Subject: two-axis linear handling systems for our rental fleet

We rent assembly equipment to factories for a few months at a time. We need a two-axis linear handling system that stands on a machine table, reaches out level and lifts, in two sizes. We will take 150 pairs a year, one of each size per pair.

The large size moves 300 mm out and 200 mm up and down, the small one 300 mm and 100 mm. Both carry 12.5 kg, gripper included. A full-stroke cycle, loaded one way and empty back, should take 3 s around the clock, and the tool should return to within 0.1 mm. Each unit must fit a bay 260 mm wide and 800 mm high, and weigh no more than 50 kg, so that two people can lift it. The large unit stands at the table's edge, and its tool face must get 30 mm below the table top.

Our tables have two M8 bolts 160 mm apart, in line with the reach. Large grippers fit four M8 on a 60 mm square with 12 H7 seats, small ones four M6 on a 48 mm square with 9 H7 seats. Grippers plug into a four-pole M8 socket. Our cabinets supply 72 V DC for motors and 24 V DC for grippers, and bring the axes to a controlled stop.

The halls are dry and the units work behind guards, but hirers are not gentle. Tools jam with the drive pushing at its peak. Slides get run into their end stops at full speed. Power fails with a load hanging. None of that may do damage. Between hires we want to clean and grease, with nothing in the drive to retension or realign. The two sizes should share as many spares as possible.

You are a machining shop without moulds or casting tools, and one fitter builds each unit at a bench, so please plan for that.

## Design

**What 12.5 kg in three seconds asks for**

One cycle is two level moves and four vertical ones. At 9 m/s², 300 mm takes 2 × √(0.3/9) = 0.37 s and 200 mm takes 0.30 s. That makes 1.9 s of motion and leaves 1.1 s for gripping and settling. I estimate 38 kg on the large unit's level axis Y, payload included, so it needs 38 × 9 = 342 N. Averaged over the cycle that is 342 × √(0.73/3) = 169 N.

A toothed belt would do this, but it needs retensioning. A screw of 20 mm lead would turn at 4,900 rpm for the 1.64 m/s peak, and brings a nut, end bearings and a coupling to check after each hire. I choose tubular linear motors: a wound stator in the fixed base and a magnet rod on the slide. The 48 mm motor gives 200 N steady and 1,024 N peak, and about 80% of that peak at the far end of its stroke. It runs on 72 V, and its Hall sensors read the rod, so no separate scale is needed.

**Reaching out without leaving anything in the way**

If the rail sat on the base, the base would have to overhang the work permanently by 300 mm. So the carriages stay on the base, close to the pedestal, and the rail travels with the slide. Two size 20 carriages stand 174 mm apart. With a jammed tool at full reach, 446 mm ahead of the front carriage, that carriage bears 1,024 × 620/174 = 3.6 kN.

The slide's length follows from this. The stop blocks around the carriages span 282 mm, the buffers stand out 14 mm at each end, and there is 2 mm of reserve each way. That gives stroke plus 314 mm: 614 mm for Y and 514 mm for the large vertical axis Z.

The slide is a channel 80 mm wide and 72 mm deep, whose skirts hook under the base's lip and cover the guide. Its weakest section has notches in the skirts and M8 holes in the web, where I put I at about 650,000 mm⁴. With the jam and the hanging weight, about 560 N m gives 560,000 × 48/650,000 = 41 MPa. Trebled at the notches that is 123 MPa, against a yield of about 170 MPa for 6063-T6.

**The pedestal**

The jam load acts 533 mm ahead of the pedestal's middle: 546 N m, or about 650 N m with the hanging weight. One 45 mm column would be strong enough, but the payload alone would tip it enough to drop the tool by 0.33 mm. Two columns 70 mm apart are some 21 times stiffer in that plane, which brings it to about 0.02 mm. A slit foot and a slit head clamp them. An M10 screw also draws the head onto each column with 20 kN, against a pull of about 8 kN.

**Holding the load up**

The large Z slide weighs about 8 kg. With payload it pulls 20.5 × 9.81 = 201 N, which would use the motor's whole steady rating just to stand still. A brake holds only at rest, and a counterweight adds mass to Y. Two magnetic springs of constant 60 N each leave 81 N. The small slide, about 2 kg, gets one spring, and 82 N remains.

The springs stand on the left and the cable chains on the right. The large unit's two springs lie one behind the other, which gives 234 mm overall. Side by side at the same 40 mm pitch they would make it 274 mm, too wide for the bay.

The small Z is a lighter axis: a 37 mm motor of 51 N steady and 255 N peak, a size 15 rail and one long carriage. A second big axis there would share more spares, but would load Y for a 100 mm stroke that doesn't need it.

**Profiles, plates and bars**

The three big bases use 261 m of profile a year and the big slides as much, so extrusion dies at an outside mill make sense. The alternative is boring a 48 mm hole through more than half a metre of solid. The small profiles come to only 47 m and 29 m, so one mill lot will last for years. Extrusion gives the fins, the motor bore and the slide's hollow web. Milling adds seats, grooves and pockets. The bore stays as extruded, with 0.5 mm of play, and light clamps hold the stator up in it.

The motor's thrust must not hang on those clamps. The stator's socket neck runs into a V-shaped slot end, and a keeper is screwed on behind it. The rod is fixed through spherical washers, so it doesn't fight the guide.

Plates, clamps and stop blocks are milled from 6061-T6, and simple bars are sawn and drilled. About 20 kg of the large unit is aluminium. In steel that would add nearly 40 kg and break the weight limit.

**When someone hits the stops**

A pair of 18 mm polyurethane buffers takes 35 J with 10 kN. That stops Y at about 1.3 m/s. With Z down, the blow pulls each lower front-plate screw with an estimated 12 kN, so those are M6 of class 12.9, with a proof load of 19.5 kN. The M5 screws under the large Z base see about 9 kN, against a proof load of 8.2 kN in class 8.8, so they are of class 12.9 as well, with 13.8 kN.

**Cables**

The Y motor's cable lies still. The Z motor's cable and the gripper's go through a chain laid to a 102 mm radius, eleven times the 9 mm motor cable. The large unit's gripper cable continues through a second chain to a socket on the Z slide. The small unit's socket is on the front plate.

**One fitter, one bench**

Each axis is built lying down: carriages and stops first, then the motor from the rear, the slide with its rail, the end plate and the cap. The whole axis then drops onto centring sleeves. Its screws lie in side pockets, and a straight key reaches them through the slide's own grid holes once the slide is set out to the right place. The stator clamps lie clear of head and front plate, so a motor can be changed in place. A needle nozzle greases the big carriages through holes in slide and rail. The small one has no such hole yet and its cap shuts it in, so before release its slide and rail need one.

**Check against the brief**

- Strokes 300/200 and 300/100 mm: met, with 2 mm of reserve to the buffers, and 1 mm on the small Z.
- 12.5 kg in 3 s, large: met by calculation as drawn. Y averages 169 N. Z averages √(80² + 185² × 1.19/3) = 141 N, even if loaded throughout. With the empty return Y comes down to about 145 N, so both stay under the 160 N or so of steady force left at the far end. For Y that is too close with friction and an estimated mass, so it must move at 7 m/s²: about 120 N, for 0.1 s more. Both sums must be done again with the mass that the changes below add.
- The same, small: missed. Holding 82 N for half of each cycle, and 40 N against the spring in the empty half, averages √((82² + 40²)/2) = 65 N against 51 N, even before the moves. It holds 9 kg continuously, but 12.5 kg for less than a fifth of each cycle. With its moves at 9 m/s², half of them loaded, it needs √(65² + 131² × 0.42/3) = 81 N, and about 90 N if a longer rod and slide add 1.5 kg, so before release it must get a longer 37 mm motor of at least 100 N steady, with base and rod to match. Their lengths depend on the second carriage named below, whose screws go in ahead of the stator.
- Return within 0.1 mm: to be tested. I expect about 0.05 mm.
- Around the clock: not shown. A year is 10.5 million cycles, or 6,300 km on Y. The lives of carriages, sleeve bearings, chains and cables must be worked out from their makers' ratings.
- Bay: met as drawn. Large 234 × 706 mm (744 mm with the tool lowered), small 214 × 541 mm. The longer slides, the small Z's longer base and the brakes must still be checked against the 800 mm.
- Weight: about 40 kg and 27 kg against 50 kg, so met as drawn, by estimate; to be weighed with shock absorbers, brakes and longer slides.
- 30 mm below the table: met, 38 mm at full stroke.
- Table bolts, gripper patterns, socket, 72 V and 24 V: met, with M8 slots 160 mm apart, M8 on 60 mm with 12 H7, M6 on 48 mm with 9 H7, and four-pole M8 sockets. The small gripper's lead must follow 100 mm of stroke by itself.
- Jam at peak force: met by calculation on the large unit's slide and pedestal, missed on the small Z. The large unit's front carriage bears about 4.5 kN with the weight, still to be checked against its static rating. With its tool down, the Y motor's peak puts 1,024 × 0.154 = 157 N m on a carriage good for 140 N m, so that drive is limited to 600 N, or 600 × 0.154 = 92 N m, until the second carriage named below is in. Its moves need less than the large unit's 342 N.
- End stops at full speed: missed on every axis. At 2.1 m/s the large Y brings 84 J and the large Z 45 J against 35 J, and the small Z's cap takes only 8 J, or about 1 m/s. With the small tool down, even a 10 kN blow on its Y buffers would put over 900 N m on the Z carriage. On either unit it would pull a column with 10 × 0.18/0.07 = 26 kN, more than its screw's 20 kN. The drives' limits can't be relied on to prevent all this, so before release hydraulic shock absorbers must replace the buffers on every axis, with a force that the pedestal bears, and the small Z must get a second carriage, checked against the blow that is left; the slides get longer.
- Power failure: no brake is fitted. A slide with up to 4 kg of tool rises, and a heavier one sinks, slowed by its shorted winding. Falling freely, the large one brings 16 J, or 27 J from mid-move, against 35 J, but at full reach a blow of even 5 kN would pull a column with 5 × 0.533/0.07 = 38 kN, more than its screw's 20 kN, and nothing protects what stands under the tool. The small one brings 8.4 J, or 11 J from mid-move, against about 8 J. So both rely on the winding, which is to be tested: missed until brakes and shock absorbers are in. Before release each Z needs a spring-applied brake that holds its slide against load and springs. The model below doesn't have the longer small Z motor, the shock absorbers, the second carriage or the brakes yet.
- Clean and grease only: met for the drive, except for the small Z's missing grease hole, though the stator's sleeve bearing needs watching, and so will the brakes and shock absorbers.
- Shared spares: met in part. The pedestal and the whole Y axis with its chain are common. With slide, stroke and stator alike, a longer Y base for the small unit (714 mm against 614) would only put a second base into your store. The Z axes differ, for the reason given above.

The small Z carriage is good for 140 N m. At 15 m/s², with the payload's centre 50 mm below the tool face, it sees about 40 N m, and about 100 N m at the Y motor's full peak with the tool free, or 60 N m at the limit of 600 N. Long grippers use that up quickly.

design.py (build123d, millimetres) builds the pieces and their assembly, and ends with product, the parts list, where each made piece names the folder of its shop programs. Part 1 of 2:

FILE: design.py
"""Two-axis linear handling system with direct drives, in its two sizes: the small unit on the left, the large one on the right.

Pieces of an axis are drawn in that axis's frame: x across, y from the front end to the rear, z up from the back of the base.
"""
import math
from collections import defaultdict, namedtuple
from types import SimpleNamespace

from build123d import *


# ---------------------------------------------------------------- standard sizes
PITCH = {3: 0.5, 4: 0.7, 5: 0.8, 6: 1, 8: 1.25, 10: 1.5, 12: 1}  # ISO 261: coarse, but M12 fine
CLEARANCE = {4: 4.5, 5: 5.5, 6: 6.6, 8: 9, 10: 11}  # ISO 273 medium
COUNTERBORE = {4: 8, 5: 10, 6: 11, 10: 18}  # DIN 974
CAP_HEAD = {4: (7, 3), 5: (8.5, 4), 6: (10, 5), 8: (13, 6), 10: (16, 8)}  # ISO 4762: head, key
LOW_HEAD = {8: (5, 5), 10: (6, 7)}  # DIN 7984: height, key
BUTTON_HEAD = {4: (7.6, 2.2, 2.5), 5: (9.5, 2.75, 3)}  # ISO 7380: head, height, key
SUNK_HEAD, SUNK_KEY = 17.92, 5  # ISO 10642 M8
SEAT = {4: (7, 1.6), 6: (9, 2.1), 8: (12, 2.5)}  # H7 seats for centring sleeves, by thread: diameter, depth
SLEEVE_LENGTH = 4
LEAD_IN = 0.8
SLIT = 1.5

# ---------------------------------------------------------------- pedestal
FOOT_LENGTH, FOOT_WIDTH, FOOT_HEIGHT = 180, 75, 76
LEDGE_HEIGHT, LEDGE_SLOT_LENGTH = 24, 30  # slots for two M8 table bolts
BLOCK_LENGTH = 140  # of the foot's upper part and of the head
FOOT_FLOOR, FOOT_FLOOR_HOLE = 6, 35  # shoulder under each column
FOOT_SCREW_X, FOOT_SCREW_Z, FOOT_SCREW_LENGTH = 30.5, (33, 67), 50
COLUMN_BORE, COLUMN_PLAY, COLUMN_LENGTH = 45, 0.04, 230
COLUMN_Y = (-35, 35)
COLUMN_SCREW, COLUMN_THREAD_DEPTH = (10, 35), 30  # draws the head onto each column's end with 20 kN; the tilting moment pulls with 8 at most
HEAD_Z, HEAD_WIDTH, HEAD_HEIGHT = 211, 80, 40
HEAD_BORE_DEPTH = FOOT_FLOOR + COLUMN_LENGTH - HEAD_Z
HEAD_BAND = 16  # the clamping jaws under the head's two level slits
HEAD_SAW, HEAD_SAW_X = 125, 60  # these slits are plunged with a saw: its diameter, and where its middle stops
HEAD_SCREW_Y, HEAD_SCREW_SUNK, HEAD_SCREW_LENGTH = 63.5, 12, 40

# ---------------------------------------------------------------- axes
FLANGE, POCKET_FLOOR = 13, 8  # the base's foot flange, and what the side pockets leave of it under the mounting screws
BORE_PLAY = 0.5  # the bore stays as extruded; the clamps press the stator against its top
POCKET_WALL = 1  # between a side pocket and the bore; the screw's head keeps 0.5 from it
PROFILE_RADIUS, EDGE_CHAMFER = 0.8, 1.5
SHOULDER = 1  # height of the reference edges for rail and carriages
CAP_THICKNESS = 10
Buffers = namedtuple("Buffers", "piece d seat proud at")  # at: x and z of each pair
BUFFER_TIGHT, STOP_PLAY = 0.4, 0.05  # a buffer in its seat, a stop block in its groove
BIG_BUFFERS = Buffers("Buffer", 18, 6, 14, ((22, 72),))  # a pair takes 35 J at half its height, with 10 kN
SMALL_CAP_BUFFERS = Buffers("Small cap buffer", 12, 6, 7, ((12.5, 60),))  # a pair takes 8 J at half its height, with 4.5 kN
SMALL_PLATE_BUFFERS = Buffers("Small plate buffer", 8, 7, 3, ((21.5, 16), (16, 42.5)))  # the four stand round the rod, and take the 4 J of the empty slide as it rises
SMALL_BUFFER_RELIEF = (11, 2.5)  # the mouths of their seats leave them room to swell: diameter, depth
KEY_WAY_PLAY = 0.5  # a big skirt's notch reaches so much further out than the key needs
GREASE_HOLE = 3  # through slide and rail: a needle nozzle greases the carriage that stands under it
DOWEL_TIGHT, DOWEL_SLOT = 0.03, (1, 0.02)  # reamed under size in the slide; the plate's slot: longer, wider
RAIL_PITCH, RAIL_PLAY, CARRIAGE_CAP = 60, 0.03, 10
CLAMP_POCKET_DEPTH, CLAMP_HEIGHT, CLAMP_PLAY = 11.5, 10.5, 0.5  # stator clamps and keepers
SOCKET_FROM_REAR, SOCKET_NECK, SOCKET_D, SOCKET_REACH = 15, 24, 26, 30  # the stator's angled M23 socket
SOCKET_THREAD, SOCKET_THREAD_LENGTH, PLUG_LENGTH = 23, 12, 67
SLOT_RADIUS = 8  # the socket's neck slides along a slot, whose V-shaped end stops the stator and sets it upright

BIG = SimpleNamespace(
    width=80, height=112, grid=60, thread=8, screw=5,
    fin_top=38, grooves=((13, 18), (22, 26), (30, 34)), groove_depth=7,
    hump=62, hump_top=59, lip=5, lip_depth=2, seat_z=58,
    pockets=(85, 145, 205), pocket_d=14, mount_length=20, key_way=7,
    skirt_z=40, skirt=10, wall=5.5, bulb_top=51, web=14, rib=26, chamber=(32, 6),  # inside of the slide
    cap_gap=2, cap_radius=3.5,
    end_screws=((6, 32, 105), (4, 35, 47)), dowel=(4, 12, 23, 105),  # size, x, z; dowel: size, length, x, z
    plate_buffers=BIG_BUFFERS, cap_buffers=BIG_BUFFERS, home=10, reserve=2,  # home: how far the slide stands out on its front buffers; reserve: from each end of the stroke to the buffers
    motor_z=29, stator_d=48, stator_length=410, winding_length=360, slot=42, slot_depth=18, socket_drop=30,
    rod_d=28, rod_flats=24, rod_thread=10, rod_screw_length=35, washer=(21, 6), washer_room=24,  # DIN 6319 washer pair
    clamp=(67, 24, 6), keeper=(67, 14, 6), clamp_screw=(5, 16, 27),  # width, length, corner radius; screw: size, length, x
    rail=(20, 15.5), rail_margins=(7, 7), rail_screw=(5, 16), rail_recess=(9.5, 8.5), guide_height=28,  # profile rail of size 20
    carriage=(59, 67, 22), carriage_body=40, carriage_flange=9, carriage_holes=(49, 32), carriages=(58, 232), carriage_screw=(5, 20),
    stop=(62, 20, 25), stop_gap=(24, 13), stop_groove=3, stop_holes=(49, (-5, 5)), stop_screw=(5, 35),
)
SMALL = SimpleNamespace(
    width=60, height=80, grid=48, thread=6, screw=4,
    fin_top=35, grooves=((13, 17), (20, 24), (27, 31)), groove_depth=5,
    hump=40, hump_top=51, hump_chamfer=5, seat_z=47,
    pockets=(25, 73, 121, 169), pocket_d=12, mount_length=18, key_way=4.5,
    skirt_z=36, skirt=9, wall=11, bulb_top=56, web=9, rib=20,  # inside of the slide
    cap_gap=1, cap_radius=5,
    end_screws=((4, 13, 76), (4, 25, 43)), dowel=(3, 10, 25, 65),
    plate_buffers=SMALL_PLATE_BUFFERS, cap_buffers=SMALL_CAP_BUFFERS, home=SMALL_PLATE_BUFFERS.proud, reserve=1,  # its front buffers meet the base's end
    motor_z=26, stator_d=37, stator_length=216, winding_length=120, slot=30, slot_depth=16, socket_drop=26,
    rod_d=20, rod_flats=17, rod_thread=8, rod_screw_length=30, washer=(17, 5), washer_room=20,  # DIN 6319 washer pair
    clamp=(53, 20, 6), keeper=(53, 10, 4), clamp_screw=(4, 12, 21.5),
    rail=(15, 12.5), rail_margins=(2, 10), first_rail_screw=26, rail_screw=(4, 16), rail_recess=(7.5, 5.3), guide_height=24,  # profile rail of size 15
    carriage=(34, 70, 19.5), carriage_holes=(26, 36), carriages=(34.5,), carriage_screw=(4, 10), carriage_floor=4,  # the long carriage
    stop=(36, 10, 20), stop_gap=(17, 12), stop_groove=1.5, stop_holes=(28, (1,)), stop_screw=(4, 30),
)
Y_GRID = (25, 55, *range(85, 566, BIG.grid))
# out: how far the slide stands ahead of its base. key_out: how far it is set out so that a straight key passes through its grid holes to the base's mounting screws.
# The clamps lie clear of head and front plate, so that a motor can be changed in place. The small unit has the large one's Y axis
LARGE_Y = SimpleNamespace(size=BIG, base=614, slide=614, stroke=300, out=13, key_out=180, plate=20, grid=Y_GRID, grease=(325, 445), stator_y=2, clamps=(50, 340), rod=620)
LARGE_Z = SimpleNamespace(size=BIG, base=514, slide=514, stroke=200, out=17, key_out=60, plate=18, grid=Y_GRID[:-2], grease=(295,), stator_y=2, clamps=(35, 340), rod=510)
SMALL_Z = SimpleNamespace(size=SMALL, base=310, slide=192, stroke=100, out=3, key_out=43, plate=15, grid=(20, 44, 68, 116, 164), grease=(), stator_y=80, clamps=(145, 205), rod=305)
Z_SLIDE_SQUARE = (16, 64)  # rows of the four M6 on the large Z slide
FRONT_PLATE_LOW = -4
FRONT_PLATE_SCREW = 6  # in the Y slide's skirts as in its web: these four carry the whole Z axis
LARGE_Z_ROW, SMALL_Z_ROW = 26, 5  # lowest row of screws of each Z base on the front plate
SIDE_HOLES, FRONT_HOLES = (62, 69, 76), (-15, -5, 5, 15)  # M4 for fittings, in the edges of front plate and large tool plate
SMALL_SIDE_HOLES = (37, 49, 56)  # M3, in the small tool plate's edge
TOOL_ROW_M6, TOOL_ROWS_M4, TOOL_X_M4, TOOL_CIRCLE_M3 = 26, (20, 35, 50), 15, 58  # the small tool face
SMALL_UNIT = Location((-418, -169, 0), (0, 0, 40))  # where the small unit stands, the large one being at the origin

# ---------------------------------------------------------------- weight compensation
SPRING_D, SPRING_PLAY, SPRING_ROD_D, SPRING_THREAD_LENGTH, SPRING_THREAD_PITCH = 37, 0.04, 12, 30, 1.5
LARGE_SPRING = SimpleNamespace(axis=LARGE_Z, x=-75, z=(47, 87), tube=230, rod=290, tube_y=42, ear=(-84, 9, 18),  # ear: its tip, margin, thickness
                               clamp_y=97, thickness=33, rim=24, tip=-104, arm=12, screw_x=-98.5, screw_pitch=17, screw=(4, 35), foot_screw=(5, 20))
SMALL_SPRING = SimpleNamespace(axis=SMALL_Z, x=-56, z=(58,), tube=155, rod=210, tube_y=56, ear=(-64, 9, 9),
                               clamp_y=95, thickness=20, rim=23, tip=-84, arm=10, screw_x=-79, screw_pitch=10, screw=(4, 35), foot_screw=(4, 18))
SPRING_CLAMP_GAP, SPRING_CLAMP_BEVEL, TONGUE_HEIGHT, TONGUE_PLAY, INNER_RADIUS = 3, 6, 3, 0.2, 6.5
COUPLING_HEIGHT = 25  # from the ear to the spring's rod
COUPLING_D, COUPLING_COLLAR, COUPLING_STUD = 14, 8, (6, 8)
COUPLING_THREAD, COUPLING_THREAD_LENGTH, THREAD_RELIEF = 12, 5.5, (1.6, 1.5)  # M12x1, four turns for 60 N; relief: width, less on the diameter
COUPLING_CAP_FLATS, COUPLING_CAP_HEIGHT, COUPLING_CAP_ROOM, COUPLING_CAP_HOLE = 15, 11, 8.8, 7.8  # the screw's head floats in the room, 0.5 each way
COUPLING_SPACER = (6.8, 5.2)  # outside, bore: the screw is drawn tight on it, and leaves the cap free
LOCK_NUT = (8, 2.5)  # ISO 4035 M5
COUPLING_HEAD = COUPLING_COLLAR + COUPLING_CAP_ROOM  # the spring draws the head against the cap
SPACER_LENGTH = COUPLING_HEIGHT - LOCK_NUT[1] - COUPLING_HEAD

# ---------------------------------------------------------------- energy chains
LINK_PITCH, LINK_HEIGHT, LINK_WIDTH, LINK_INSIDE = 34, 28, 62, 52
LINK_BAR, LINK_CHEEK, LINK_PIN, LINK_PLAY = (13, 2.5), 11, 8, 0.1
LINK_BEND = (-8, 35)
END_LENGTH, END_CHEEK, END_FLOOR, END_SCREW_X = 26, 13, 3, 17
Y_END_SCREW, Z_END_SCREW = 6, 14  # from an end link's pin to the row of holes that each chain uses
COMB = (5, 11, 5, 12)  # teeth, pitch, width, length
CHAIN_X, CHAIN_RADIUS, Y_LINKS, Z_LINKS = 99, 102, 19, 17
CHAIN_EDGE = CHAIN_X + LINK_WIDTH / 2
BAR_WIDTH, BAR_THICKNESS, ARM_THICKNESS = 22, 12, 10
BRACKET_Y, BRACKET_HEIGHT, BRACKET_SCREW_PITCH = 223, 35, 11  # the Y chain's bracket on the base
LINK_RELIEF = (16, 3)  # in bracket and arm, under the Y chain's first and last link: width, depth
CROSS_BAR_Y, CROSS_BAR_END, POST_X, ARM_START, POST_SCREW_PITCH = 205, 58, 51, 44, 11
POST_LENGTH = 2 * CHAIN_RADIUS - BIG.height - BAR_THICKNESS
Z_BAR_Y = 265  # the Z chain's bar on the Z slide
Z_BRACKET_Y, Z_BRACKET_DEPTH, Z_BRACKET_WALL, Z_BRACKET_START, Z_BRACKET_Z, Z_BRACKET_ARM = 55, 28, 8, 10, 145, 18  # the Z chain's bracket on the Y slide
MOTOR_CABLE_D, TOOL_CABLE_D = 9, 6
M8_SOCKET = (8, 5.3, 7)  # IEC 61076-2-104: thread, insert, depth
TOOL_SOCKET, TOOL_SOCKET_SCREWS, TOOL_SOCKET_RECESS = (13, 18, 26), 17, (7.4, 4.5)  # the socket for the gripper
TOOL_SOCKET_Z, TOOL_SOCKET_X = 26, 54  # the small unit's is on its front plate, the large one's behind its Z chain bar

RIGHT, LEFT, REAR, FRONT, UP, DOWN = (1, 0, 0), (-1, 0, 0), (0, 1, 0), (0, -1, 0), (0, 0, 1), (0, 0, -1)
ON_FACE = (Align.CENTER, Align.CENTER, Align.MAX)
ON_BASE = (Align.CENTER, Align.CENTER, Align.MIN)
SIDES = (-1, 1)

# ---------------------------------------------------------------- features
# A set of like holes. way points out of the face; depth is that of the full diameter, or of the thread.
Holes = namedtuple("Holes", "kind name way at d depth through", defaults=(False,))
# A set of open slots in a face, each from one point to another.
Notches = namedtuple("Notches", "name way runs width depth")


def pilot_depth(holes):
    """A blind thread is drilled two pitches deeper."""
    return holes.depth + (0 if holes.through else 2 * PITCH[holes.d])


def drill(features):
    """Cuts sets of holes and notches into the part that is being built."""
    for holes in features:
        if isinstance(holes, Notches):
            for start, end in holes.runs:
                run = Vector(end) - Vector(start)
                plane = Plane(Vector(start) + run / 2, run, holes.way)
                extrude(plane * slot(run.length + holes.width, holes.width), holes.depth, -Vector(holes.way), mode=Mode.SUBTRACT)
            continue
        with Locations(*(Plane(point, z_dir=holes.way).location for point in holes.at)):
            if holes.kind == "countersink":
                Cone(0, holes.d / 2, holes.d / 2, align=ON_FACE, mode=Mode.SUBTRACT)
            else:
                Cylinder(holes.d / 2, holes.depth, align=ON_FACE, mode=Mode.SUBTRACT)
            if holes.kind == "tap" and not holes.through:
                Cylinder(tap_drill(holes.d) / 2, pilot_depth(holes), align=ON_FACE, mode=Mode.SUBTRACT)
            elif holes.kind == "ream":  # the drill's point
                with Locations((0, 0, -holes.depth)):
                    Cone(0, holes.d / 2 - 0.1, 0.3 * holes.d, align=ON_FACE, mode=Mode.SUBTRACT)


def tap_drill(d):
    return round(d - PITCH[d] + 0.01, 1)


def lead_in(way, points, d):
    """Chamfers the mouths of bores in the part that is being built."""
    with Locations(*(Plane(point, z_dir=way).location for point in points)):
        Cone(d / 2, d / 2 + LEAD_IN, LEAD_IN, align=ON_FACE, mode=Mode.SUBTRACT)


def block(xs, ys, zs, mode=Mode.ADD):
    """A box between two values of each of x, y and z, in the part that is being built."""
    with Locations((sum(xs) / 2, sum(ys) / 2, sum(zs) / 2)):
        Box(*(abs(b - a) for a, b in (xs, ys, zs)), mode=mode)


def along_y(d, y0, y1, x=0, z=0, mode=Mode.ADD):
    """A cylinder along y, in the part that is being built."""
    with Locations((x, (y0 + y1) / 2, z)):
        Cylinder(d / 2, abs(y1 - y0), rotation=(90, 0, 0), mode=mode)


def slot(length, width):
    with BuildSketch() as sketch:
        SlotOverall(length, width)
    return sketch.sketch


def outline(corners):
    """A sketch through corners (u, v) or (u, v, radius)."""
    with BuildSketch() as sketch:
        Polygon(*(corner[:2] for corner in corners), align=None)
        for radius in sorted({corner[2] for corner in corners if len(corner) > 2}):
            spots = [corner[:2] for corner in corners if corner[2:] == (radius,)]
            fillet([v for v in sketch.vertices() if any(math.dist((v.X, v.Y), spot) < 1e-6 for spot in spots)], radius)
    return sketch.sketch


def prism(corners, y0, y1, mode=Mode.ADD):
    """Extrudes an outline in x and z from y0 to y1, in the part that is being built."""
    extrude(Plane.XZ.offset(-y0) * outline(corners), y1 - y0, REAR, mode=mode)


def turned(corners, mode=Mode.ADD):
    """Revolves an outline in radius and z, in the part that is being built."""
    revolve(Plane.XZ * outline(corners), Axis.Z, mode=mode)


def symmetric(right):
    """The whole of an outline from its right half."""
    return [*right, *((-corner[0], *corner[1:]) for corner in reversed(right))]


def rectangle(us, vs, *radius):
    return [(us[0], vs[0], *radius), (us[1], vs[0], *radius), (us[1], vs[1], *radius), (us[0], vs[1], *radius)]


def about(middle, length):
    return middle - length / 2, middle + length / 2


def rows(spacing, ys, z):
    """Points in two rows along y."""
    return [(side * spacing / 2, y, z) for y in ys for side in SIDES]


def pairs(x, y, zs):
    """Points left and right in an end face."""
    return [(side * x, y, z) for z in zs for side in SIDES]


def diagonal(points):
    """The two opposite corners of a pattern, which take the centring sleeves."""
    return [points[0], points[-1]]


def seats(way, points, thread):
    return Holes("seat", "sleeve seats", way, points, *SEAT[thread])


def sunk_screws(name, way, points, size, thickness, sunk=None):
    """Clearance holes with counterbores for cap screws."""
    return [Holes("counterbore", name, way, points, COUNTERBORE[size], sunk or size + 0.5), Holes("drill", name, way, points, CLEARANCE[size], thickness, True)]


# ---------------------------------------------------------------- pedestal
def clamp_holes(way, points, size, reach, to_slit):
    """Screws that cross the slit beside a column and draw it shut."""
    return [Holes("counterbore", "clamp screw shanks", way, points, CLEARANCE[size], to_slit), Holes("tap", "clamp screws", way, points, size, reach + 1.5)]


FOOT_HOLES = [holes for way in (FRONT, REAR)
              for holes in clamp_holes(way, [(FOOT_SCREW_X, way[1] * BLOCK_LENGTH / 2, z) for z in FOOT_SCREW_Z], 8, FOOT_SCREW_LENGTH + 0.5, BLOCK_LENGTH / 2 - COLUMN_Y[1])]
LEDGE_SLOT_Y = (FOOT_LENGTH + BLOCK_LENGTH) / 4
LEDGE_SLOTS = Notches("slots for the table bolts", DOWN, [[(x, side * LEDGE_SLOT_Y, 0) for x in about(0, LEDGE_SLOT_LENGTH - CLEARANCE[8])] for side in SIDES], CLEARANCE[8], LEDGE_HEIGHT)


def make_foot():
    with BuildPart() as foot:
        Box(FOOT_WIDTH, FOOT_LENGTH, LEDGE_HEIGHT, align=ON_BASE)
        Box(FOOT_WIDTH, BLOCK_LENGTH, FOOT_HEIGHT, align=ON_BASE)
        mouths = [(0, y, FOOT_HEIGHT) for y in COLUMN_Y]
        with Locations(*mouths):
            CounterBoreHole(FOOT_FLOOR_HOLE / 2, COLUMN_BORE / 2, FOOT_HEIGHT - FOOT_FLOOR)
        lead_in(UP, mouths, COLUMN_BORE)
        for y in COLUMN_Y:
            block((0, FOOT_WIDTH), about(y, SLIT), (0, FOOT_HEIGHT), Mode.SUBTRACT)
        drill([*FOOT_HOLES, LEDGE_SLOTS])
    return foot.part


COLUMN_THREAD = Holes("tap", "column screw", UP, [(0, 0, COLUMN_LENGTH)], COLUMN_SCREW[0], COLUMN_THREAD_DEPTH)


def make_column():
    with BuildPart() as column:
        Cylinder((COLUMN_BORE - COLUMN_PLAY) / 2, COLUMN_LENGTH, align=ON_BASE)
        chamfer(column.edges().filter_by(GeomType.CIRCLE), LEAD_IN)
        drill([COLUMN_THREAD])
        lead_in(UP, COLUMN_THREAD.at, COLUMN_THREAD.d)
    return column.part


Y_BASE_FRONT = -BIG.pockets[1]  # the middle pocket stands between the columns
HEAD_MOUNT = rows(BIG.grid, [Y_BASE_FRONT + y for y in BIG.pockets], HEAD_HEIGHT)
HEAD_JAW_SCREWS = Holes("counterbore", "clamp screw heads", RIGHT, [(HEAD_WIDTH / 2, side * HEAD_SCREW_Y, HEAD_BAND / 2) for side in SIDES], COUNTERBORE[6], HEAD_SCREW_SUNK)
HEAD_COLUMN_SCREWS = sunk_screws("column screws", UP, [(0, y, HEAD_HEIGHT) for y in COLUMN_Y], COLUMN_SCREW[0], HEAD_HEIGHT - HEAD_BORE_DEPTH, LOW_HEAD[COLUMN_SCREW[0]][0] + 0.5)
HEAD_HOLES = [Holes("tap", "Y base screws", UP, HEAD_MOUNT, BIG.screw, 14), seats(UP, diagonal(HEAD_MOUNT), 6), *HEAD_COLUMN_SCREWS, HEAD_JAW_SCREWS,
              *clamp_holes(RIGHT, HEAD_JAW_SCREWS.at, 6, HEAD_SCREW_SUNK + HEAD_SCREW_LENGTH, HEAD_WIDTH / 2)]


def make_head():
    with BuildPart() as head:
        Box(HEAD_WIDTH, BLOCK_LENGTH, HEAD_HEIGHT, align=ON_BASE)
        mouths = [(0, y, 0) for y in COLUMN_Y]
        with Locations(*mouths):
            Hole(COLUMN_BORE / 2, HEAD_BORE_DEPTH)
        lead_in(DOWN, mouths, COLUMN_BORE)
        with Locations(*((HEAD_SAW_X, side * BLOCK_LENGTH / 2, HEAD_BAND) for side in SIDES)):
            Cylinder(HEAD_SAW / 2, SLIT, align=ON_BASE, mode=Mode.SUBTRACT)
        for y in COLUMN_Y:
            block(about(0, SLIT), (y, math.copysign(BLOCK_LENGTH / 2, y)), (0, HEAD_BAND), Mode.SUBTRACT)
        drill(HEAD_HOLES)
    return head.part


# ---------------------------------------------------------------- bases
def base_section(size, stock=0):
    """The finned profile. With stock: as extruded, before its back and its carriage seat are milled."""
    edge, root, hump, r = size.width / 2, size.width / 2 - size.groove_depth, size.hump / 2, PROFILE_RADIUS
    right = [(edge, -stock)]
    for low, high in size.grooves:
        right += [(edge, low, r), (root, low, r), (root, high, r), (edge, high, r)]
    right.append((edge, size.fin_top, r))
    if size is SMALL:
        return symmetric([*right, (hump, size.fin_top, r), (hump, size.hump_top - size.hump_chamfer, r), (hump - size.hump_chamfer, size.hump_top, r)])
    neck, lip = hump - size.lip_depth, size.hump_top - size.lip
    right += [(neck, size.fin_top, r), (neck, lip - size.lip_depth, r), (hump, lip, r)]
    if stock:
        return symmetric([*right, (hump, size.hump_top)])
    shoulder = -size.carriage[0] / 2
    return [*right, (hump, size.seat_z), (shoulder, size.seat_z), (shoulder, size.hump_top), (-hump, size.hump_top), *symmetric(right)[len(right):]]


def pocket_x(size):
    """The middle of a side pocket's round end."""
    return (size.stator_d + BORE_PLAY + size.pocket_d) / 2 + POCKET_WALL


def side_pockets(size):
    runs = [[(side * x, y, size.hump_top) for x in (size.width / 2 + size.pocket_d, pocket_x(size))] for y in size.pockets for side in SIDES]
    return Notches("side pockets", UP, runs, size.pocket_d, size.hump_top - POCKET_FLOOR)


def carriage_points(size, z):
    return rows(size.carriage_holes[0], [y for middle in size.carriages for y in about(middle, size.carriage_holes[1])], z)


def travel(axis):
    """How far the slide stands out when it meets its front buffers, and when it meets those of its cap."""
    return axis.size.home, axis.size.home + axis.stroke + 2 * axis.size.reserve


def stop_ys(axis):
    """The middles of the stop blocks: one behind the carriages, and on a big base one ahead of them."""
    size, (home, end) = axis.size, travel(axis)
    rear = axis.slide - end - size.cap_buffers.proud - size.stop[1] / 2
    return [size.plate_buffers.proud - home + size.stop[1] / 2, rear] if size is BIG else [rear]


def stop_z(size):
    return size.seat_z - size.stop_groove


def stop_grooves(axis):
    """Their flanks take the blow on the stop blocks."""
    size = axis.size
    runs = [[(x, y, size.hump_top) for x in about(0, size.width)] for y in stop_ys(axis)]
    return Notches("stop grooves", UP, runs, size.stop[1] + STOP_PLAY, size.hump_top - stop_z(size))


def stop_points(size, middles, z):
    return rows(size.stop_holes[0], [middle + y for middle in middles for y in size.stop_holes[1]], z)


def mount_points(axis, z):
    """The pockets that hold the axis: all three pairs on the head, the first two on a front plate."""
    return rows(axis.size.grid, axis.size.pockets[:2] if axis in (LARGE_Z, SMALL_Z) else axis.size.pockets, z)


def socket_y(axis):
    return axis.stator_y + axis.size.stator_length - SOCKET_FROM_REAR


def socket_slot(axis):
    half, tip, rear = axis.size.slot / 2, socket_y(axis) - SOCKET_NECK / 2 / math.sin(math.radians(45)), axis.base + axis.size.slot
    return [(-half, tip + half, SLOT_RADIUS), (0, tip, SLOT_RADIUS), (half, tip + half, SLOT_RADIUS), (half, rear), (-half, rear)]


def keeper_y(axis):
    return axis.stator_y + axis.size.stator_length + axis.size.keeper[1] / 2


def clamp_outline(sizes, y=0, play=0):
    width, length, radius = sizes
    return rectangle(about(0, width + 2 * play), about(y, length + 2 * play), radius + play)


def clamp_pockets(axis):
    """For the two clamps under the stator and the keeper behind it."""
    return [*(clamp_outline(axis.size.clamp, y, CLAMP_PLAY) for y in axis.clamps), clamp_outline(axis.size.keeper, keeper_y(axis), CLAMP_PLAY)]


def clamp_points(axis, z):
    return rows(2 * axis.size.clamp_screw[2], [*axis.clamps, keeper_y(axis)], z)


def spring_screw_points(spring, x, z):
    return [(x, y, z) for y in about(spring.clamp_y + spring.thickness / 2, spring.screw_pitch)]


def bracket_points(x):
    return [(x, y, sum(BIG.grooves[0]) / 2) for y in about(BRACKET_Y, BRACKET_SCREW_PITCH)]


def base_holes(axis):
    size = axis.size
    clamp_size, stops = size.clamp_screw[0], stop_points(size, stop_ys(axis), stop_z(size))
    holes = [Holes("drill", "mounting screws", DOWN, rows(size.grid, size.pockets, 0), CLEARANCE[size.screw], POCKET_FLOOR, True),
             seats(DOWN, rows(size.grid, size.pockets, 0), 6),
             Holes("tap", "stator clamp screws", DOWN, clamp_points(axis, CLAMP_POCKET_DEPTH), clamp_size, 2 * clamp_size + 1 if size is BIG else 8)]
    if size is BIG:
        holes += [Holes("tap", "carriage screws", UP, carriage_points(size, size.seat_z), 5, 13.5), Holes("tap", "stop screws", UP, stops, 5, 11.5)]
    else:  # the carriage's screws go in from the back, through the bore, ahead of the stator
        holes += [Holes("counterbore", "carriage screws", DOWN, carriage_points(size, 0), COUNTERBORE[4], size.seat_z - size.carriage_floor),
                  Holes("drill", "carriage screws", UP, carriage_points(size, size.seat_z), CLEARANCE[4], size.carriage_floor, True),
                  Holes("tap", "stop screws", UP, stops, 4, 11, True)]
    for spring in (LARGE_SPRING, SMALL_SPRING):
        if spring.axis is axis:
            holes.append(Holes("tap", "spring clamp screws", LEFT, spring_screw_points(spring, -size.width / 2, FLANGE / 2), spring.foot_screw[0], 10))
    if axis is LARGE_Y:
        holes.append(Holes("tap", "chain bracket screws", RIGHT, bracket_points(size.width / 2 - size.groove_depth), 4, 9.2))
    return holes


def make_base(axis):
    size = axis.size
    with BuildPart() as base:
        prism(base_section(size), 0, axis.base)
        along_y(size.stator_d + BORE_PLAY, 0, axis.base, z=size.motor_z - BORE_PLAY / 2, mode=Mode.SUBTRACT)
        if size is SMALL:  # the carriage's seat, with a reference shoulder that lines the guide up with the motor
            ys = 0, stop_ys(axis)[0]
            block(about(0, size.width), ys, (size.seat_z + SHOULDER, size.hump_top), Mode.SUBTRACT)
            block((-size.carriage[0] / 2, size.width / 2), ys, (size.seat_z, size.hump_top), Mode.SUBTRACT)
        extrude(outline(socket_slot(axis)), size.slot_depth, UP, mode=Mode.SUBTRACT)
        for pocket in clamp_pockets(axis):
            extrude(outline(pocket), CLAMP_POCKET_DEPTH, UP, mode=Mode.SUBTRACT)
        drill([side_pockets(size), stop_grooves(axis), *base_holes(axis)])
    return base.part


def make_y_base():
    return make_base(LARGE_Y)


def make_large_z_base():
    return make_base(LARGE_Z)


def make_small_z_base():
    return make_base(SMALL_Z)


def stator_clamp_holes(size, height=CLAMP_HEIGHT):
    screw, _, x = size.clamp_screw
    return sunk_screws("clamp screws", DOWN, rows(2 * x, [0], 0), screw, height, screw + (0.2 if size is BIG else 1.5))


def make_stator_clamp(size=BIG):
    with BuildPart() as clamp:
        extrude(outline(clamp_outline(size.clamp)), CLAMP_HEIGHT, UP)
        along_y(size.stator_d, *about(0, size.clamp[1]), z=size.motor_z, mode=Mode.SUBTRACT)
        drill(stator_clamp_holes(size))
    return clamp.part


def make_small_stator_clamp():
    return make_stator_clamp(SMALL)


def make_stator_keeper(size=BIG):  # pushed up to the stator's rear face and screwed tight on its pocket's floor
    with BuildPart() as keeper:
        extrude(outline(clamp_outline(size.keeper)), CLAMP_POCKET_DEPTH, UP)
        drill(stator_clamp_holes(size, CLAMP_POCKET_DEPTH))
    return keeper.part


def make_small_stator_keeper():
    return make_stator_keeper(SMALL)


def stop_holes(size):
    points = stop_points(size, [0], size.stop[2])
    return [Holes("drill", "stop screws", UP, points, CLEARANCE[size.stop_screw[0]], size.stop[2], True)]


def make_stop_block(size=BIG):
    with BuildPart() as stop:
        Box(*size.stop, align=ON_BASE)
        block(about(0, size.stop_gap[0]), about(0, size.stop[1]), (size.stop_gap[1], size.stop[2]), Mode.SUBTRACT)  # way for the rail
        drill(stop_holes(size))
    return stop.part


def make_small_stop_block():
    return make_stop_block(SMALL)


# ---------------------------------------------------------------- slides and their ends
def rail_z(size):
    """The face of the slide that its rail lies on."""
    return size.seat_z + size.guide_height


def rail_length(axis):
    return axis.slide - sum(axis.size.rail_margins)


def rail_points(axis, z):
    count = (rail_length(axis) - 40) // RAIL_PITCH + 1
    first = axis.size.first_rail_screw if axis.size is SMALL else (axis.slide - (count - 1) * RAIL_PITCH) / 2
    return [(0, first + k * RAIL_PITCH, z) for k in range(count)]


def grease_holes(axis, depth):
    return Holes("drill", "grease", UP, [(0, y, axis.size.height) for y in axis.grease], GREASE_HOLE, depth, True)


def key_ways(axis):
    """They let a straight key pass the skirts, from the grid holes to the base's mounting screws"""
    size = axis.size
    points = [(x, y + axis.key_out, z) for x, y, z in mount_points(axis, size.skirt_z)]
    if size is SMALL:
        return Holes("drill", "key ways", DOWN, points, size.key_way, size.height - size.skirt_z - size.web, True)
    runs = [((x - math.copysign(size.key_way, x), y, z), (x + math.copysign(KEY_WAY_PLAY, x), y, z)) for x, y, z in points]
    return Notches("key ways", DOWN, runs, size.key_way, size.bulb_top + size.skirt - size.wall - size.skirt_z)


def top_corner(size):
    return [(size.width / 2, size.height - EDGE_CHAMFER), (size.width / 2 - EDGE_CHAMFER, size.height)]


def slide_section(size, extruded=False):
    """The channel. As extruded, its rib still lacks the rail's seat."""
    edge, r, rib, under = size.width / 2, PROFILE_RADIUS, size.rib / 2, size.height - size.web
    inside = [(rib, rail_z(size) - SHOULDER)]
    inside += [(rib, under, 2), (edge - size.wall, under)] if size is BIG else [(rib + SHOULDER, under), (edge - size.wall, under, r)]
    step = abs(size.skirt - size.wall)
    inside += [(edge - size.wall, size.bulb_top + step, r), (edge - size.skirt, size.bulb_top, r), (edge - size.skirt, size.skirt_z, r), (edge, size.skirt_z, r), *top_corner(size)]
    if extruded:
        return symmetric(inside)
    shoulder = -size.rail[0] / 2
    seat = [(shoulder, rail_z(size) - SHOULDER), (shoulder, rail_z(size))]
    return [*seat, (rib, rail_z(size)), *symmetric(inside)[1:]] if size is BIG else [*seat, *symmetric(inside)[2:]]


def slide_chambers(size):
    """The big profile is hollow in the middle of its web."""
    return [rectangle(about(0, size.chamber[0]), about(size.height - size.web / 2, size.chamber[1]), 2)] if size is BIG else []


def dowel_holes(size):
    d, length, x, z = size.dowel
    return Holes("ream", "dowels", FRONT, pairs(x, 0, [z]), d - DOWEL_TIGHT, length / 2 + 1)


def dowel_seats(size):
    """In the plate, one dowel has a hole and the other a slot, so that their distance may stray."""
    (d, _, x, z), holes, (longer, wider) = size.dowel, dowel_holes(size), DOWEL_SLOT
    return [holes._replace(way=REAR, at=holes.at[:1], d=d), Notches("slot for the second dowel", REAR, [[(end, 0, z) for end in about(x, longer)]], d + wider, holes.depth)]


def plate_screws(axis):
    """Size, x and z of each pair of screws in a slide's front end."""
    return [(FRONT_PLATE_SCREW if axis is LARGE_Y else d, x, z) for d, x, z in axis.size.end_screws]


def slide_holes(axis):
    size, grid = axis.size, rows(axis.size.grid, axis.grid, axis.size.height)
    holes = [Holes("tap", "mounting grid", UP, grid, size.thread, *((size.web, True) if size is BIG else (13,))), seats(UP, grid, size.thread),
             Holes("tap", "rail screws", DOWN, rail_points(axis, rail_z(size)), size.rail_screw[0], *((11,) if size is BIG else (size.web, True))),
             dowel_holes(size)]
    for way, y, pattern in ((FRONT, 0, plate_screws(axis)), (REAR, axis.slide, size.end_screws)):
        holes += [Holes("tap", "end screws", way, pairs(x, y, [z]), d, d + 9) for d, x, z in pattern]
    if axis is LARGE_Z:
        holes.append(Holes("tap", "square for small modules", UP, rows(SMALL.grid, Z_SLIDE_SQUARE, size.height), SMALL.thread, size.web, True))
    if axis.grease:
        holes.append(grease_holes(axis, size.height - rail_z(size)))
    return holes


def make_slide(axis):
    with BuildPart() as slide:
        prism(slide_section(axis.size), 0, axis.slide)
        for chamber in slide_chambers(axis.size):
            prism(chamber, 0, axis.slide, Mode.SUBTRACT)
        drill([*slide_holes(axis), key_ways(axis)])
    return slide.part


def make_y_slide():
    return make_slide(LARGE_Y)


def make_large_z_slide():
    return make_slide(LARGE_Z)


def make_small_z_slide():
    return make_slide(SMALL_Z)


def end_screw_features(size, pattern, way, y, thickness, cap=False):
    """Holes for the screws in a slide's end. Heads that come too near an edge lie in open notches."""
    features = []
    for k, (d, x, z) in enumerate(pattern):
        points = pairs(x, y, [z])
        recess, hole = sunk_screws("end screws", way, points, d, thickness)
        if size is SMALL and k == 0:
            recess = Notches("notches for the end screws", way, [((px, y, pz + 2 * d), (px, y, pz)) for px, _, pz in points], recess.d, recess.depth)
        elif k == 1 and (cap or size is BIG):
            runs = [((side * (x + 2 * d + 1), y, z), (side * (x - d * cap), y, z)) for side in SIDES]
            recess = Notches("notches for the skirt screws", way, runs, recess.d, recess.depth)
        features += [recess, hole]
    return features


def buffer_seats(way, buffers):
    return Holes("counterbore", "buffer seats", way, [point for x, z in buffers.at for point in pairs(x, 0, [z])], buffers.d, buffers.seat)


def rod_recess(axis):
    size = axis.size
    return Holes("counterbore", "rod screw", FRONT, [(0, -axis.plate, size.motor_z)], size.washer_room, size.washer[1] + LOW_HEAD[size.rod_thread][0] + 0.5)


def plate_features(axis):
    """What every plate on a slide's front end has."""
    size, recess = axis.size, rod_recess(axis)
    return [*end_screw_features(size, plate_screws(axis), FRONT, -axis.plate, axis.plate), recess, Holes("drill", "rod screw", FRONT, recess.at, size.rod_thread + 2, axis.plate, True),
            *dowel_seats(size), buffer_seats(REAR, size.plate_buffers)]


def square(size, y, low):
    return pairs(size.grid / 2, y, (low, low + size.grid))


def tool_socket_points(x):
    return [(x, -LARGE_Y.plate / 2, z) for z in about(TOOL_SOCKET_Z, TOOL_SOCKET_SCREWS)]


def side_fittings(axis):
    zs, thread, depth = (SIDE_HOLES, 4, 7) if axis.size is BIG else (SMALL_SIDE_HOLES, 3, 5)
    return Holes("tap", "fittings", RIGHT, [(axis.size.width / 2, -axis.plate / 2, z) for z in zs], thread, depth)


FRONT_PLATE_OUTLINE = symmetric([(BIG.width / 2, FRONT_PLATE_LOW), *top_corner(BIG)])
FRONT_PLATE_FEATURES = [*plate_features(LARGE_Y), side_fittings(LARGE_Y), Holes("tap", "tool socket screws", RIGHT, tool_socket_points(BIG.width / 2), 4, 8.5)]
for size, low in ((BIG, LARGE_Z_ROW), (SMALL, SMALL_Z_ROW)):  # one plate takes either Z axis
    FRONT_PLATE_FEATURES += [Holes("tap", "Z base screws", FRONT, square(size, -LARGE_Y.plate, low), size.screw, 14), seats(FRONT, diagonal(square(size, -LARGE_Y.plate, low)), 6)]


def make_front_plate():
    with BuildPart() as plate:
        prism(FRONT_PLATE_OUTLINE, -LARGE_Y.plate, 0)
        drill(FRONT_PLATE_FEATURES)
    return plate.part


def tool_plate_outline(spring):
    size, (tip, margin, _) = spring.axis.size, spring.ear
    edge, low, high = size.width / 2, spring.z[0] - margin, spring.z[-1] + margin
    return [*symmetric([(edge, 0), *top_corner(size)])[:-1], (-edge, high, INNER_RADIUS), (tip, high, 1), (tip, low, 1), (-edge, low, INNER_RADIUS), (-edge, 0)]


def tool_plate_features(spring):
    axis, size = spring.axis, spring.axis.size
    face, middle = -axis.plate, -axis.plate / 2
    features = [*plate_features(axis), Holes("tap", "spring couplings", REAR, [(spring.x, 0, z) for z in spring.z], COUPLING_STUD[0], spring.ear[2], True),
                Holes("tap", "fittings", UP, [(x, middle, size.height) for x in (FRONT_HOLES if size is BIG else FRONT_HOLES[1:-1])], 4, 8), side_fittings(axis)]
    if size is BIG:
        patterns = {8: square(size, face, LARGE_Z_ROW)}  # tool face M8 on 60 x 60 with 12 H7 seats
    else:
        patterns = {6: square(size, face, TOOL_ROW_M6), 4: pairs(TOOL_X_M4, face, TOOL_ROWS_M4)}  # tool face M6 on 48 x 48 with 9 H7 seats, M4 on 15 and 30 with 7 H7
        reach = TOOL_CIRCLE_M3 / 2 * math.cos(math.radians(45))
        features.append(Holes("tap", "tool circle", FRONT, pairs(reach, face, about(TOOL_ROWS_M4[1], 2 * reach)), 3, 5))
        features.append(Holes("counterbore", "buffer reliefs", REAR, buffer_seats(REAR, size.plate_buffers).at, *SMALL_BUFFER_RELIEF))
    for thread, points in patterns.items():
        features += [Holes("tap", "tool face", FRONT, points, thread, *((9,) if thread == 4 else (axis.plate, True))), seats(FRONT, points, thread)]
    return features


def make_tool_plate(spring):
    axis = spring.axis
    with BuildPart() as plate:
        prism(tool_plate_outline(spring), -axis.plate, 0)
        if spring.ear[2] < axis.plate:
            block((spring.ear[0], -axis.size.width / 2), (-axis.plate, -spring.ear[2]), (0, axis.size.height), Mode.SUBTRACT)
        drill(tool_plate_features(spring))
    return plate.part


def make_large_tool_plate():
    return make_tool_plate(LARGE_SPRING)


def make_small_tool_plate():
    return make_tool_plate(SMALL_SPRING)


def cap_outline(size):
    inside, beside = size.width / 2 - size.skirt, size.hump / 2 + 1
    step = [(beside, size.bulb_top + beside - inside, size.cap_radius), (inside, size.bulb_top)] if inside < beside else []  # under the hump's lip
    return symmetric([(beside, size.hump_top + size.cap_gap, size.cap_radius), *step, (inside, size.skirt_z), (size.width / 2, size.skirt_z), *top_corner(size)])


def cap_features(size):
    return [*end_screw_features(size, size.end_screws, REAR, CAP_THICKNESS, CAP_THICKNESS, cap=True), buffer_seats(FRONT, size.cap_buffers)]


def make_slide_cap(size=BIG):
    with BuildPart() as cap:
        prism(cap_outline(size), 0, CAP_THICKNESS)
        drill(cap_features(size))
    return cap.part


def make_small_slide_cap():
    return make_slide_cap(SMALL)


# ---------------------------------------------------------------- weight compensation
def spring_clamp_outline(spring):
    size = spring.axis.size
    side, low, high = -size.width / 2, spring.z[0] - spring.rim, spring.z[-1] + spring.rim
    tongue = size.grooves[0][0] + TONGUE_PLAY, size.grooves[0][1] - TONGUE_PLAY  # keys into the base's lowest groove
    return [(side, 0), (side, tongue[0]), (side + TONGUE_HEIGHT, tongue[0]), (side + TONGUE_HEIGHT, tongue[1]), (side, tongue[1]),
            (side, size.fin_top - SPRING_CLAMP_GAP), (side - SPRING_CLAMP_GAP, size.fin_top, INNER_RADIUS),
            (side - SPRING_CLAMP_GAP, high - SPRING_CLAMP_BEVEL), (side - SPRING_CLAMP_GAP - SPRING_CLAMP_BEVEL, high),
            (spring.tip, high, 1), (spring.tip, low, 1), (side - spring.arm, low, INNER_RADIUS), (side - spring.arm, 0, 1)]


def spring_clamp_screws(spring):
    """Where the clamp screws' heads bear: from the front for the front tube, from the rear for the other."""
    return [(way, spring_screw_points(spring, spring.screw_x, z + way[2] * spring.rim)) for way, z in zip((UP, DOWN), reversed(spring.z))]


def spring_clamp_holes(spring):
    size, (screw, length) = spring.axis.size, spring.screw
    holes = [Holes("drill", "foot screws", LEFT, spring_screw_points(spring, -size.width / 2 - spring.arm, FLANGE / 2), CLEARANCE[spring.foot_screw[0]], spring.arm, True)]
    for way, points in spring_clamp_screws(spring):
        holes += [Holes("counterbore", "clamp screw shanks", way, points, CLEARANCE[screw], spring.rim), Holes("tap", "clamp screws", way, points, screw, length + 1.5)]
    return holes


def make_spring_clamp(spring):
    ys = spring.clamp_y, spring.clamp_y + spring.thickness
    with BuildPart() as clamp:
        prism(spring_clamp_outline(spring), *ys)
        for z in spring.z:
            along_y(SPRING_D, *ys, spring.x, z, Mode.SUBTRACT)
            block((spring.tip, spring.x), ys, about(z, SLIT), Mode.SUBTRACT)
        lead_in(REAR, [(spring.x, ys[1], z) for z in spring.z], SPRING_D)
        drill(spring_clamp_holes(spring))
    return clamp.part


def make_large_spring_clamp():
    return make_spring_clamp(LARGE_SPRING)


def make_small_spring_clamp():
    return make_spring_clamp(SMALL_SPRING)


def threaded_end(d, z0, length):
    """The outline of a threaded spigot from its shoulder at z0, with relief and chamfer."""
    way, (relief, less) = math.copysign(1, length), THREAD_RELIEF
    return [((d - less) / 2, z0), ((d - less) / 2, z0 + way * relief), (d / 2, z0 + way * relief), (d / 2, z0 + length - way * LEAD_IN), (d / 2 - LEAD_IN, z0 + length)]


def make_coupling_body():
    """It is tightened in the ear by the hexagon of its cap."""
    top = COUPLING_COLLAR + COUPLING_THREAD_LENGTH
    with BuildPart() as body:
        turned([(0, -COUPLING_STUD[1]), *reversed(threaded_end(COUPLING_STUD[0], 0, -COUPLING_STUD[1])), (COUPLING_D / 2, 0), (COUPLING_D / 2, COUPLING_COLLAR),
                *threaded_end(COUPLING_THREAD, COUPLING_COLLAR, COUPLING_THREAD_LENGTH), (0, top)])
    return body.part


def nut_blank(flats, height, both=True):
    """A hexagon with its corners turned off, in the part that is being built."""
    corner = flats / 2 / math.cos(math.radians(30))
    drop = (corner - flats / 2) * math.tan(math.radians(30))
    extrude(outline([(corner * math.cos(k * math.pi / 3), corner * math.sin(k * math.pi / 3)) for k in range(6)]), height, UP)
    for z, way in ((height, -1), (0, 1))[:1 + both]:
        turned([(flats / 2, z), (2 * corner - flats / 2, z), (2 * corner - flats / 2, z + 2 * way * drop)], Mode.SUBTRACT)


COUPLING_CAP_THREAD = COUPLING_THREAD_LENGTH + 1.6


def make_coupling_cap():
    with BuildPart() as cap:
        nut_blank(COUPLING_CAP_FLATS, COUPLING_CAP_HEIGHT)
        Hole(COUPLING_CAP_HOLE / 2)
        Hole((COUPLING_THREAD - 1) / 2, COUPLING_CAP_ROOM)
        Hole(COUPLING_THREAD / 2, COUPLING_CAP_THREAD)
    return cap.part


def make_coupling_spacer():
    with BuildPart() as spacer:
        Cylinder(COUPLING_SPACER[0] / 2, SPACER_LENGTH, align=ON_BASE)
        Hole(COUPLING_SPACER[1] / 2)
    return spacer.part


# ---------------------------------------------------------------- chain brackets
def chain_screw_points(y, z):
    return [(CHAIN_X + side * END_SCREW_X, y, z) for side in SIDES]


def link_relief(pin_y):
    """Lets the link beside a chain's end swing clear. It begins 2 ahead of their pin."""
    return Notches("relief under the link", UP, [[(x, pin_y - 2 + LINK_RELIEF[0] / 2, ARM_THICKNESS) for x in about(CHAIN_X, LINK_WIDTH + 2)]], *LINK_RELIEF)


def bar_screw_holes():
    points = rows(BIG.grid, [0], BAR_THICKNESS)
    return [Holes("countersink", "slide screws", UP, points, SUNK_HEAD, SUNK_HEAD / 2), Holes("drill", "slide screws", UP, points, CLEARANCE[BIG.thread], BAR_THICKNESS, True)]


def post_points(z):
    return [(POST_X, y, z) for y in about(0, POST_SCREW_PITCH)]


BAR_SOCKET = (TOOL_SOCKET_X, (BAR_WIDTH - TOOL_SOCKET[1]) / 2, 0)  # its mouth is flush with the bar's upper edge


def bar_socket_points(z):
    return [(x, BAR_SOCKET[1], z) for x in about(BAR_SOCKET[0], TOOL_SOCKET_SCREWS)]


Bar = namedtuple("Bar", "xs thickness holes")
CROSS_BAR = Bar((-BIG.width / 2, CROSS_BAR_END), BAR_THICKNESS, [*bar_screw_holes(), *sunk_screws("post screws", DOWN, post_points(0), 4, BAR_THICKNESS)])
CHAIN_ARM = Bar((ARM_START, CHAIN_EDGE), ARM_THICKNESS, [*sunk_screws("post screws", UP, post_points(ARM_THICKNESS), 4, ARM_THICKNESS),
                                                       Holes("tap", "chain screws", UP, chain_screw_points(0, ARM_THICKNESS), 4, ARM_THICKNESS, True), link_relief(Y_END_SCREW)])
Z_CHAIN_BAR = Bar((-BIG.width / 2, CHAIN_EDGE), BAR_THICKNESS, [*bar_screw_holes(), Holes("tap", "chain screws", UP, chain_screw_points(0, BAR_THICKNESS), 4, BAR_THICKNESS, True),
                                                                Holes("tap", "tool socket screws", DOWN, bar_socket_points(0), 4, 8.5)])
POST = Bar((0, POST_LENGTH), ARM_THICKNESS, [Holes("tap", "post screws", way, [(x, y, ARM_THICKNESS / 2) for y in about(0, POST_SCREW_PITCH)], 4, 12) for way, x in ((LEFT, 0), (RIGHT, POST_LENGTH))])


def make_bar(bar):
    with BuildPart() as part:
        block(bar.xs, about(0, BAR_WIDTH), (0, bar.thickness))
        drill(bar.holes)
    return part.part


def make_cross_bar():
    return make_bar(CROSS_BAR)


def make_chain_arm():
    return make_bar(CHAIN_ARM)


def make_z_chain_bar():
    return make_bar(Z_CHAIN_BAR)

def make_post():
    return make_bar(POST)


BRACKET_FACE = BIG.width / 2 + ARM_THICKNESS
Y_BRACKET_HOLES = [Holes("drill", "base screws", RIGHT, bracket_points(BRACKET_FACE), CLEARANCE[4], ARM_THICKNESS, True),
                   Holes("tap", "chain screws", DOWN, chain_screw_points(BRACKET_Y - Y_END_SCREW, 0), 4, ARM_THICKNESS, True), link_relief(BRACKET_Y)]


def make_y_chain_bracket():
    with BuildPart() as bracket:
        block((BIG.width / 2, CHAIN_EDGE), about(BRACKET_Y, BAR_WIDTH), (0, ARM_THICKNESS))
        block((BIG.width / 2, BRACKET_FACE), about(BRACKET_Y, BAR_WIDTH), (0, BRACKET_HEIGHT))
        drill(Y_BRACKET_HOLES)
    return bracket.part


Z_BRACKET_REAR = 2 * CHAIN_RADIUS - BIG.height - LARGE_Y.plate
Z_BRACKET_FOOT = BIG.height + ARM_THICKNESS
Z_BRACKET_OUTLINE = [(-BIG.width / 2, BIG.height), (BIG.width / 2, BIG.height), (BIG.width / 2, Z_BRACKET_Z - Z_BRACKET_ARM / 2, INNER_RADIUS), (CHAIN_EDGE, Z_BRACKET_Z - Z_BRACKET_ARM / 2),
                     (CHAIN_EDGE, Z_BRACKET_Z + Z_BRACKET_ARM / 2), (Z_BRACKET_START, Z_BRACKET_Z + Z_BRACKET_ARM / 2), (Z_BRACKET_START, Z_BRACKET_FOOT, INNER_RADIUS), (-BIG.width / 2, Z_BRACKET_FOOT)]
Z_BRACKET_HOLES = [Holes("drill", "slide screws", DOWN, rows(BIG.grid, [Z_BRACKET_Y], BIG.height), CLEARANCE[BIG.thread], ARM_THICKNESS, True),
                   Holes("tap", "chain screws", REAR, chain_screw_points(Z_BRACKET_REAR, Z_BRACKET_Z), 4, Z_BRACKET_WALL, True)]


def make_z_chain_bracket():
    with BuildPart() as bracket:
        prism(Z_BRACKET_OUTLINE, Z_BRACKET_REAR - Z_BRACKET_WALL, Z_BRACKET_REAR)
        block(about(0, BIG.width), (Z_BRACKET_REAR - Z_BRACKET_DEPTH, Z_BRACKET_REAR), (BIG.height, Z_BRACKET_FOOT))
        drill(Z_BRACKET_HOLES)
    return bracket.part


# ---------------------------------------------------------------- bought: motors, drawn from the stator's front
STATOR_WALL, STATOR_END, COIL_PITCH, SLEEVE_WALL, ROD_PLAY, ROD_FLATS_LENGTH = 2, 4, 20, 1.5, 0.1, 12
SENSOR_BOARD, SENSOR_BOARD_SUNK, HALL_SENSOR = (8, 1), 1.7, (4, 1.6)
HALL_Y = [STATOR_END + k * COIL_PITCH for k in (3, 4)]  # between the front coils, where the rod always is: its end stays 40 or more behind them


def make_stator(size=BIG):
    length, y, z = size.stator_length, size.stator_length - SOCKET_FROM_REAR, -size.motor_z - size.socket_drop
    with BuildPart() as stator:
        along_y(size.stator_d, 0, length)
        chamfer(stator.edges().filter_by(GeomType.CIRCLE), LEAD_IN)
        with Locations((0, y, 0)):
            Cylinder(SOCKET_NECK / 2, -z, align=ON_FACE)
        with Locations((0, y, -size.motor_z - 1)):
            Cylinder(SOCKET_D / 2 + 1, 4, align=ON_FACE)
        along_y(SOCKET_D, y + SOCKET_D / 2 + 1, y - SOCKET_REACH, z=z)
        along_y(SOCKET_THREAD, y - SOCKET_REACH, y - SOCKET_REACH - SOCKET_THREAD_LENGTH, z=z)
        along_y(size.stator_d - 2 * STATOR_WALL, STATOR_END, length - STATOR_END, mode=Mode.SUBTRACT)
        along_y(size.rod_d + 2 * SLEEVE_WALL, 0, length, mode=Mode.SUBTRACT)
    return stator.part


def board_z(size):
    return size.stator_d / 2 - STATOR_WALL - SENSOR_BOARD_SUNK


def hall_sensors(size, mode=Mode.ADD):
    """They reach from the board down to the bearing sleeve, in the part that is being built."""
    for y in HALL_Y:
        block(about(0, HALL_SENSOR[0]), about(y, HALL_SENSOR[1]), (size.rod_d / 2 + SLEEVE_WALL, board_z(size)), mode)


def make_winding(size=BIG):
    outside = size.stator_d - 2 * STATOR_WALL
    with BuildPart() as winding:
        along_y(outside - 6, STATOR_END, STATOR_END + size.winding_length)
        with Locations(*((0, STATOR_END + (k + 0.5) * COIL_PITCH, 0) for k in range(size.winding_length // COIL_PITCH))):
            Cylinder(outside / 2, COIL_PITCH - 2, rotation=(90, 0, 0))
        block(about(0, outside), (0, size.stator_length), (board_z(size), outside), Mode.SUBTRACT)
        hall_sensors(size, Mode.SUBTRACT)
        along_y(size.rod_d + 2 * SLEEVE_WALL, 0, size.stator_length, mode=Mode.SUBTRACT)
    return winding.part


def make_rod_bearing(size=BIG):
    with BuildPart() as sleeve:
        along_y(size.rod_d + 2 * SLEEVE_WALL, 0, size.stator_length)
        along_y(size.rod_d + ROD_PLAY, 0, size.stator_length, mode=Mode.SUBTRACT)
    return sleeve.part


def make_sensor_board(size=BIG):
    with BuildPart() as board:
        block(about(0, SENSOR_BOARD[0]), (HALL_Y[0] - COIL_PITCH / 2, size.stator_length - STATOR_END), (board_z(size), board_z(size) + SENSOR_BOARD[1]))
        hall_sensors(size)
    return board.part


def make_magnet_rod(axis):
    size = axis.size
    with BuildPart() as rod:
        along_y(size.rod_d, 0, axis.rod)
        chamfer(rod.edges().filter_by(GeomType.CIRCLE), 1)
        along_y(size.rod_thread, 0, 22, mode=Mode.SUBTRACT)
        for side in SIDES:  # spanner flats: with the slide run out, they lie in the open
            block((side * size.rod_flats / 2, side * size.rod_d), (0, ROD_FLATS_LENGTH), about(0, size.rod_d), Mode.SUBTRACT)
    return rod.part


def make_washer_pair(size=BIG):
    """Spherical washer on its conical seat, DIN 6319 C and D."""
    (d, height), bore = size.washer, size.rod_thread + 0.5
    with BuildPart() as pair:
        turned([(bore / 2, 0), (d / 2, 0), (d / 2, 0.6 * height), (d / 2 - 1.5, 0.6 * height), (d / 2, 0.85 * height), (d / 2, height), (bore / 2, height)])
    return pair.part


def make_plug(d=27, length=PLUG_LENGTH, cable=MOTOR_CABLE_D, thread=SOCKET_THREAD):
    """A round plug: coupling nut, body, gland nut."""
    with BuildPart() as plug:
        turned([(thread / 2, 0), (d / 2, 0), (d / 2, 0.3 * length), (0.44 * d, 0.32 * length), (0.44 * d, 0.72 * length), (d / 2, 0.74 * length), (d / 2, 0.92 * length),
                (cable / 2 + 2, length), (0, length), (0, SOCKET_THREAD_LENGTH), (thread / 2, SOCKET_THREAD_LENGTH)])
    return plug.part


def make_tool_socket():
    with BuildPart() as socket:
        block((0, TOOL_SOCKET[0]), about(0, TOOL_SOCKET[1]), about(0, TOOL_SOCKET[2]))
        along_y(TOOL_CABLE_D + 4, 0, TOOL_SOCKET[1], TOOL_SOCKET[0] / 2)
        for d, mode in zip(M8_SOCKET, (Mode.SUBTRACT, Mode.ADD)):
            along_y(d, -TOOL_SOCKET[1] / 2, M8_SOCKET[2] - TOOL_SOCKET[1] / 2, TOOL_SOCKET[0] / 2, mode=mode)
        points = [(TOOL_SOCKET[0], 0, z) for z in about(0, TOOL_SOCKET_SCREWS)]
        drill([Holes("counterbore", "screws", RIGHT, points, *TOOL_SOCKET_RECESS), Holes("drill", "screws", RIGHT, points, CLEARANCE[4], TOOL_SOCKET[0])])
    return socket.part


# ---------------------------------------------------------------- bought: guides
def rail_section(size, play=0):
    """The rail hangs from the slide; the carriage's two rows of balls run in its waist."""
    half, top = size.rail[0] / 2 + play, rail_z(size)
    low = top - size.rail[1] - play
    return symmetric([(half - 1, low), (half, low + 1), (half, low + 3 + 2 * play), (half - 2, low + 5 + 2 * play), (half - 2, low + 7), (half, low + 9), (half, top)])


def make_rail(axis):
    size = axis.size
    points = rail_points(axis, rail_z(size) - size.rail[1])
    with BuildPart() as rail:
        prism(rail_section(size), size.rail_margins[0], axis.slide - size.rail_margins[1])
        drill([Holes("counterbore", "screws", DOWN, points, *size.rail_recess), Holes("drill", "screws", DOWN, points, CLEARANCE[size.rail_screw[0]], size.rail[1])])
        if axis.grease:
            drill([grease_holes(axis, size.height)])
    return rail.part
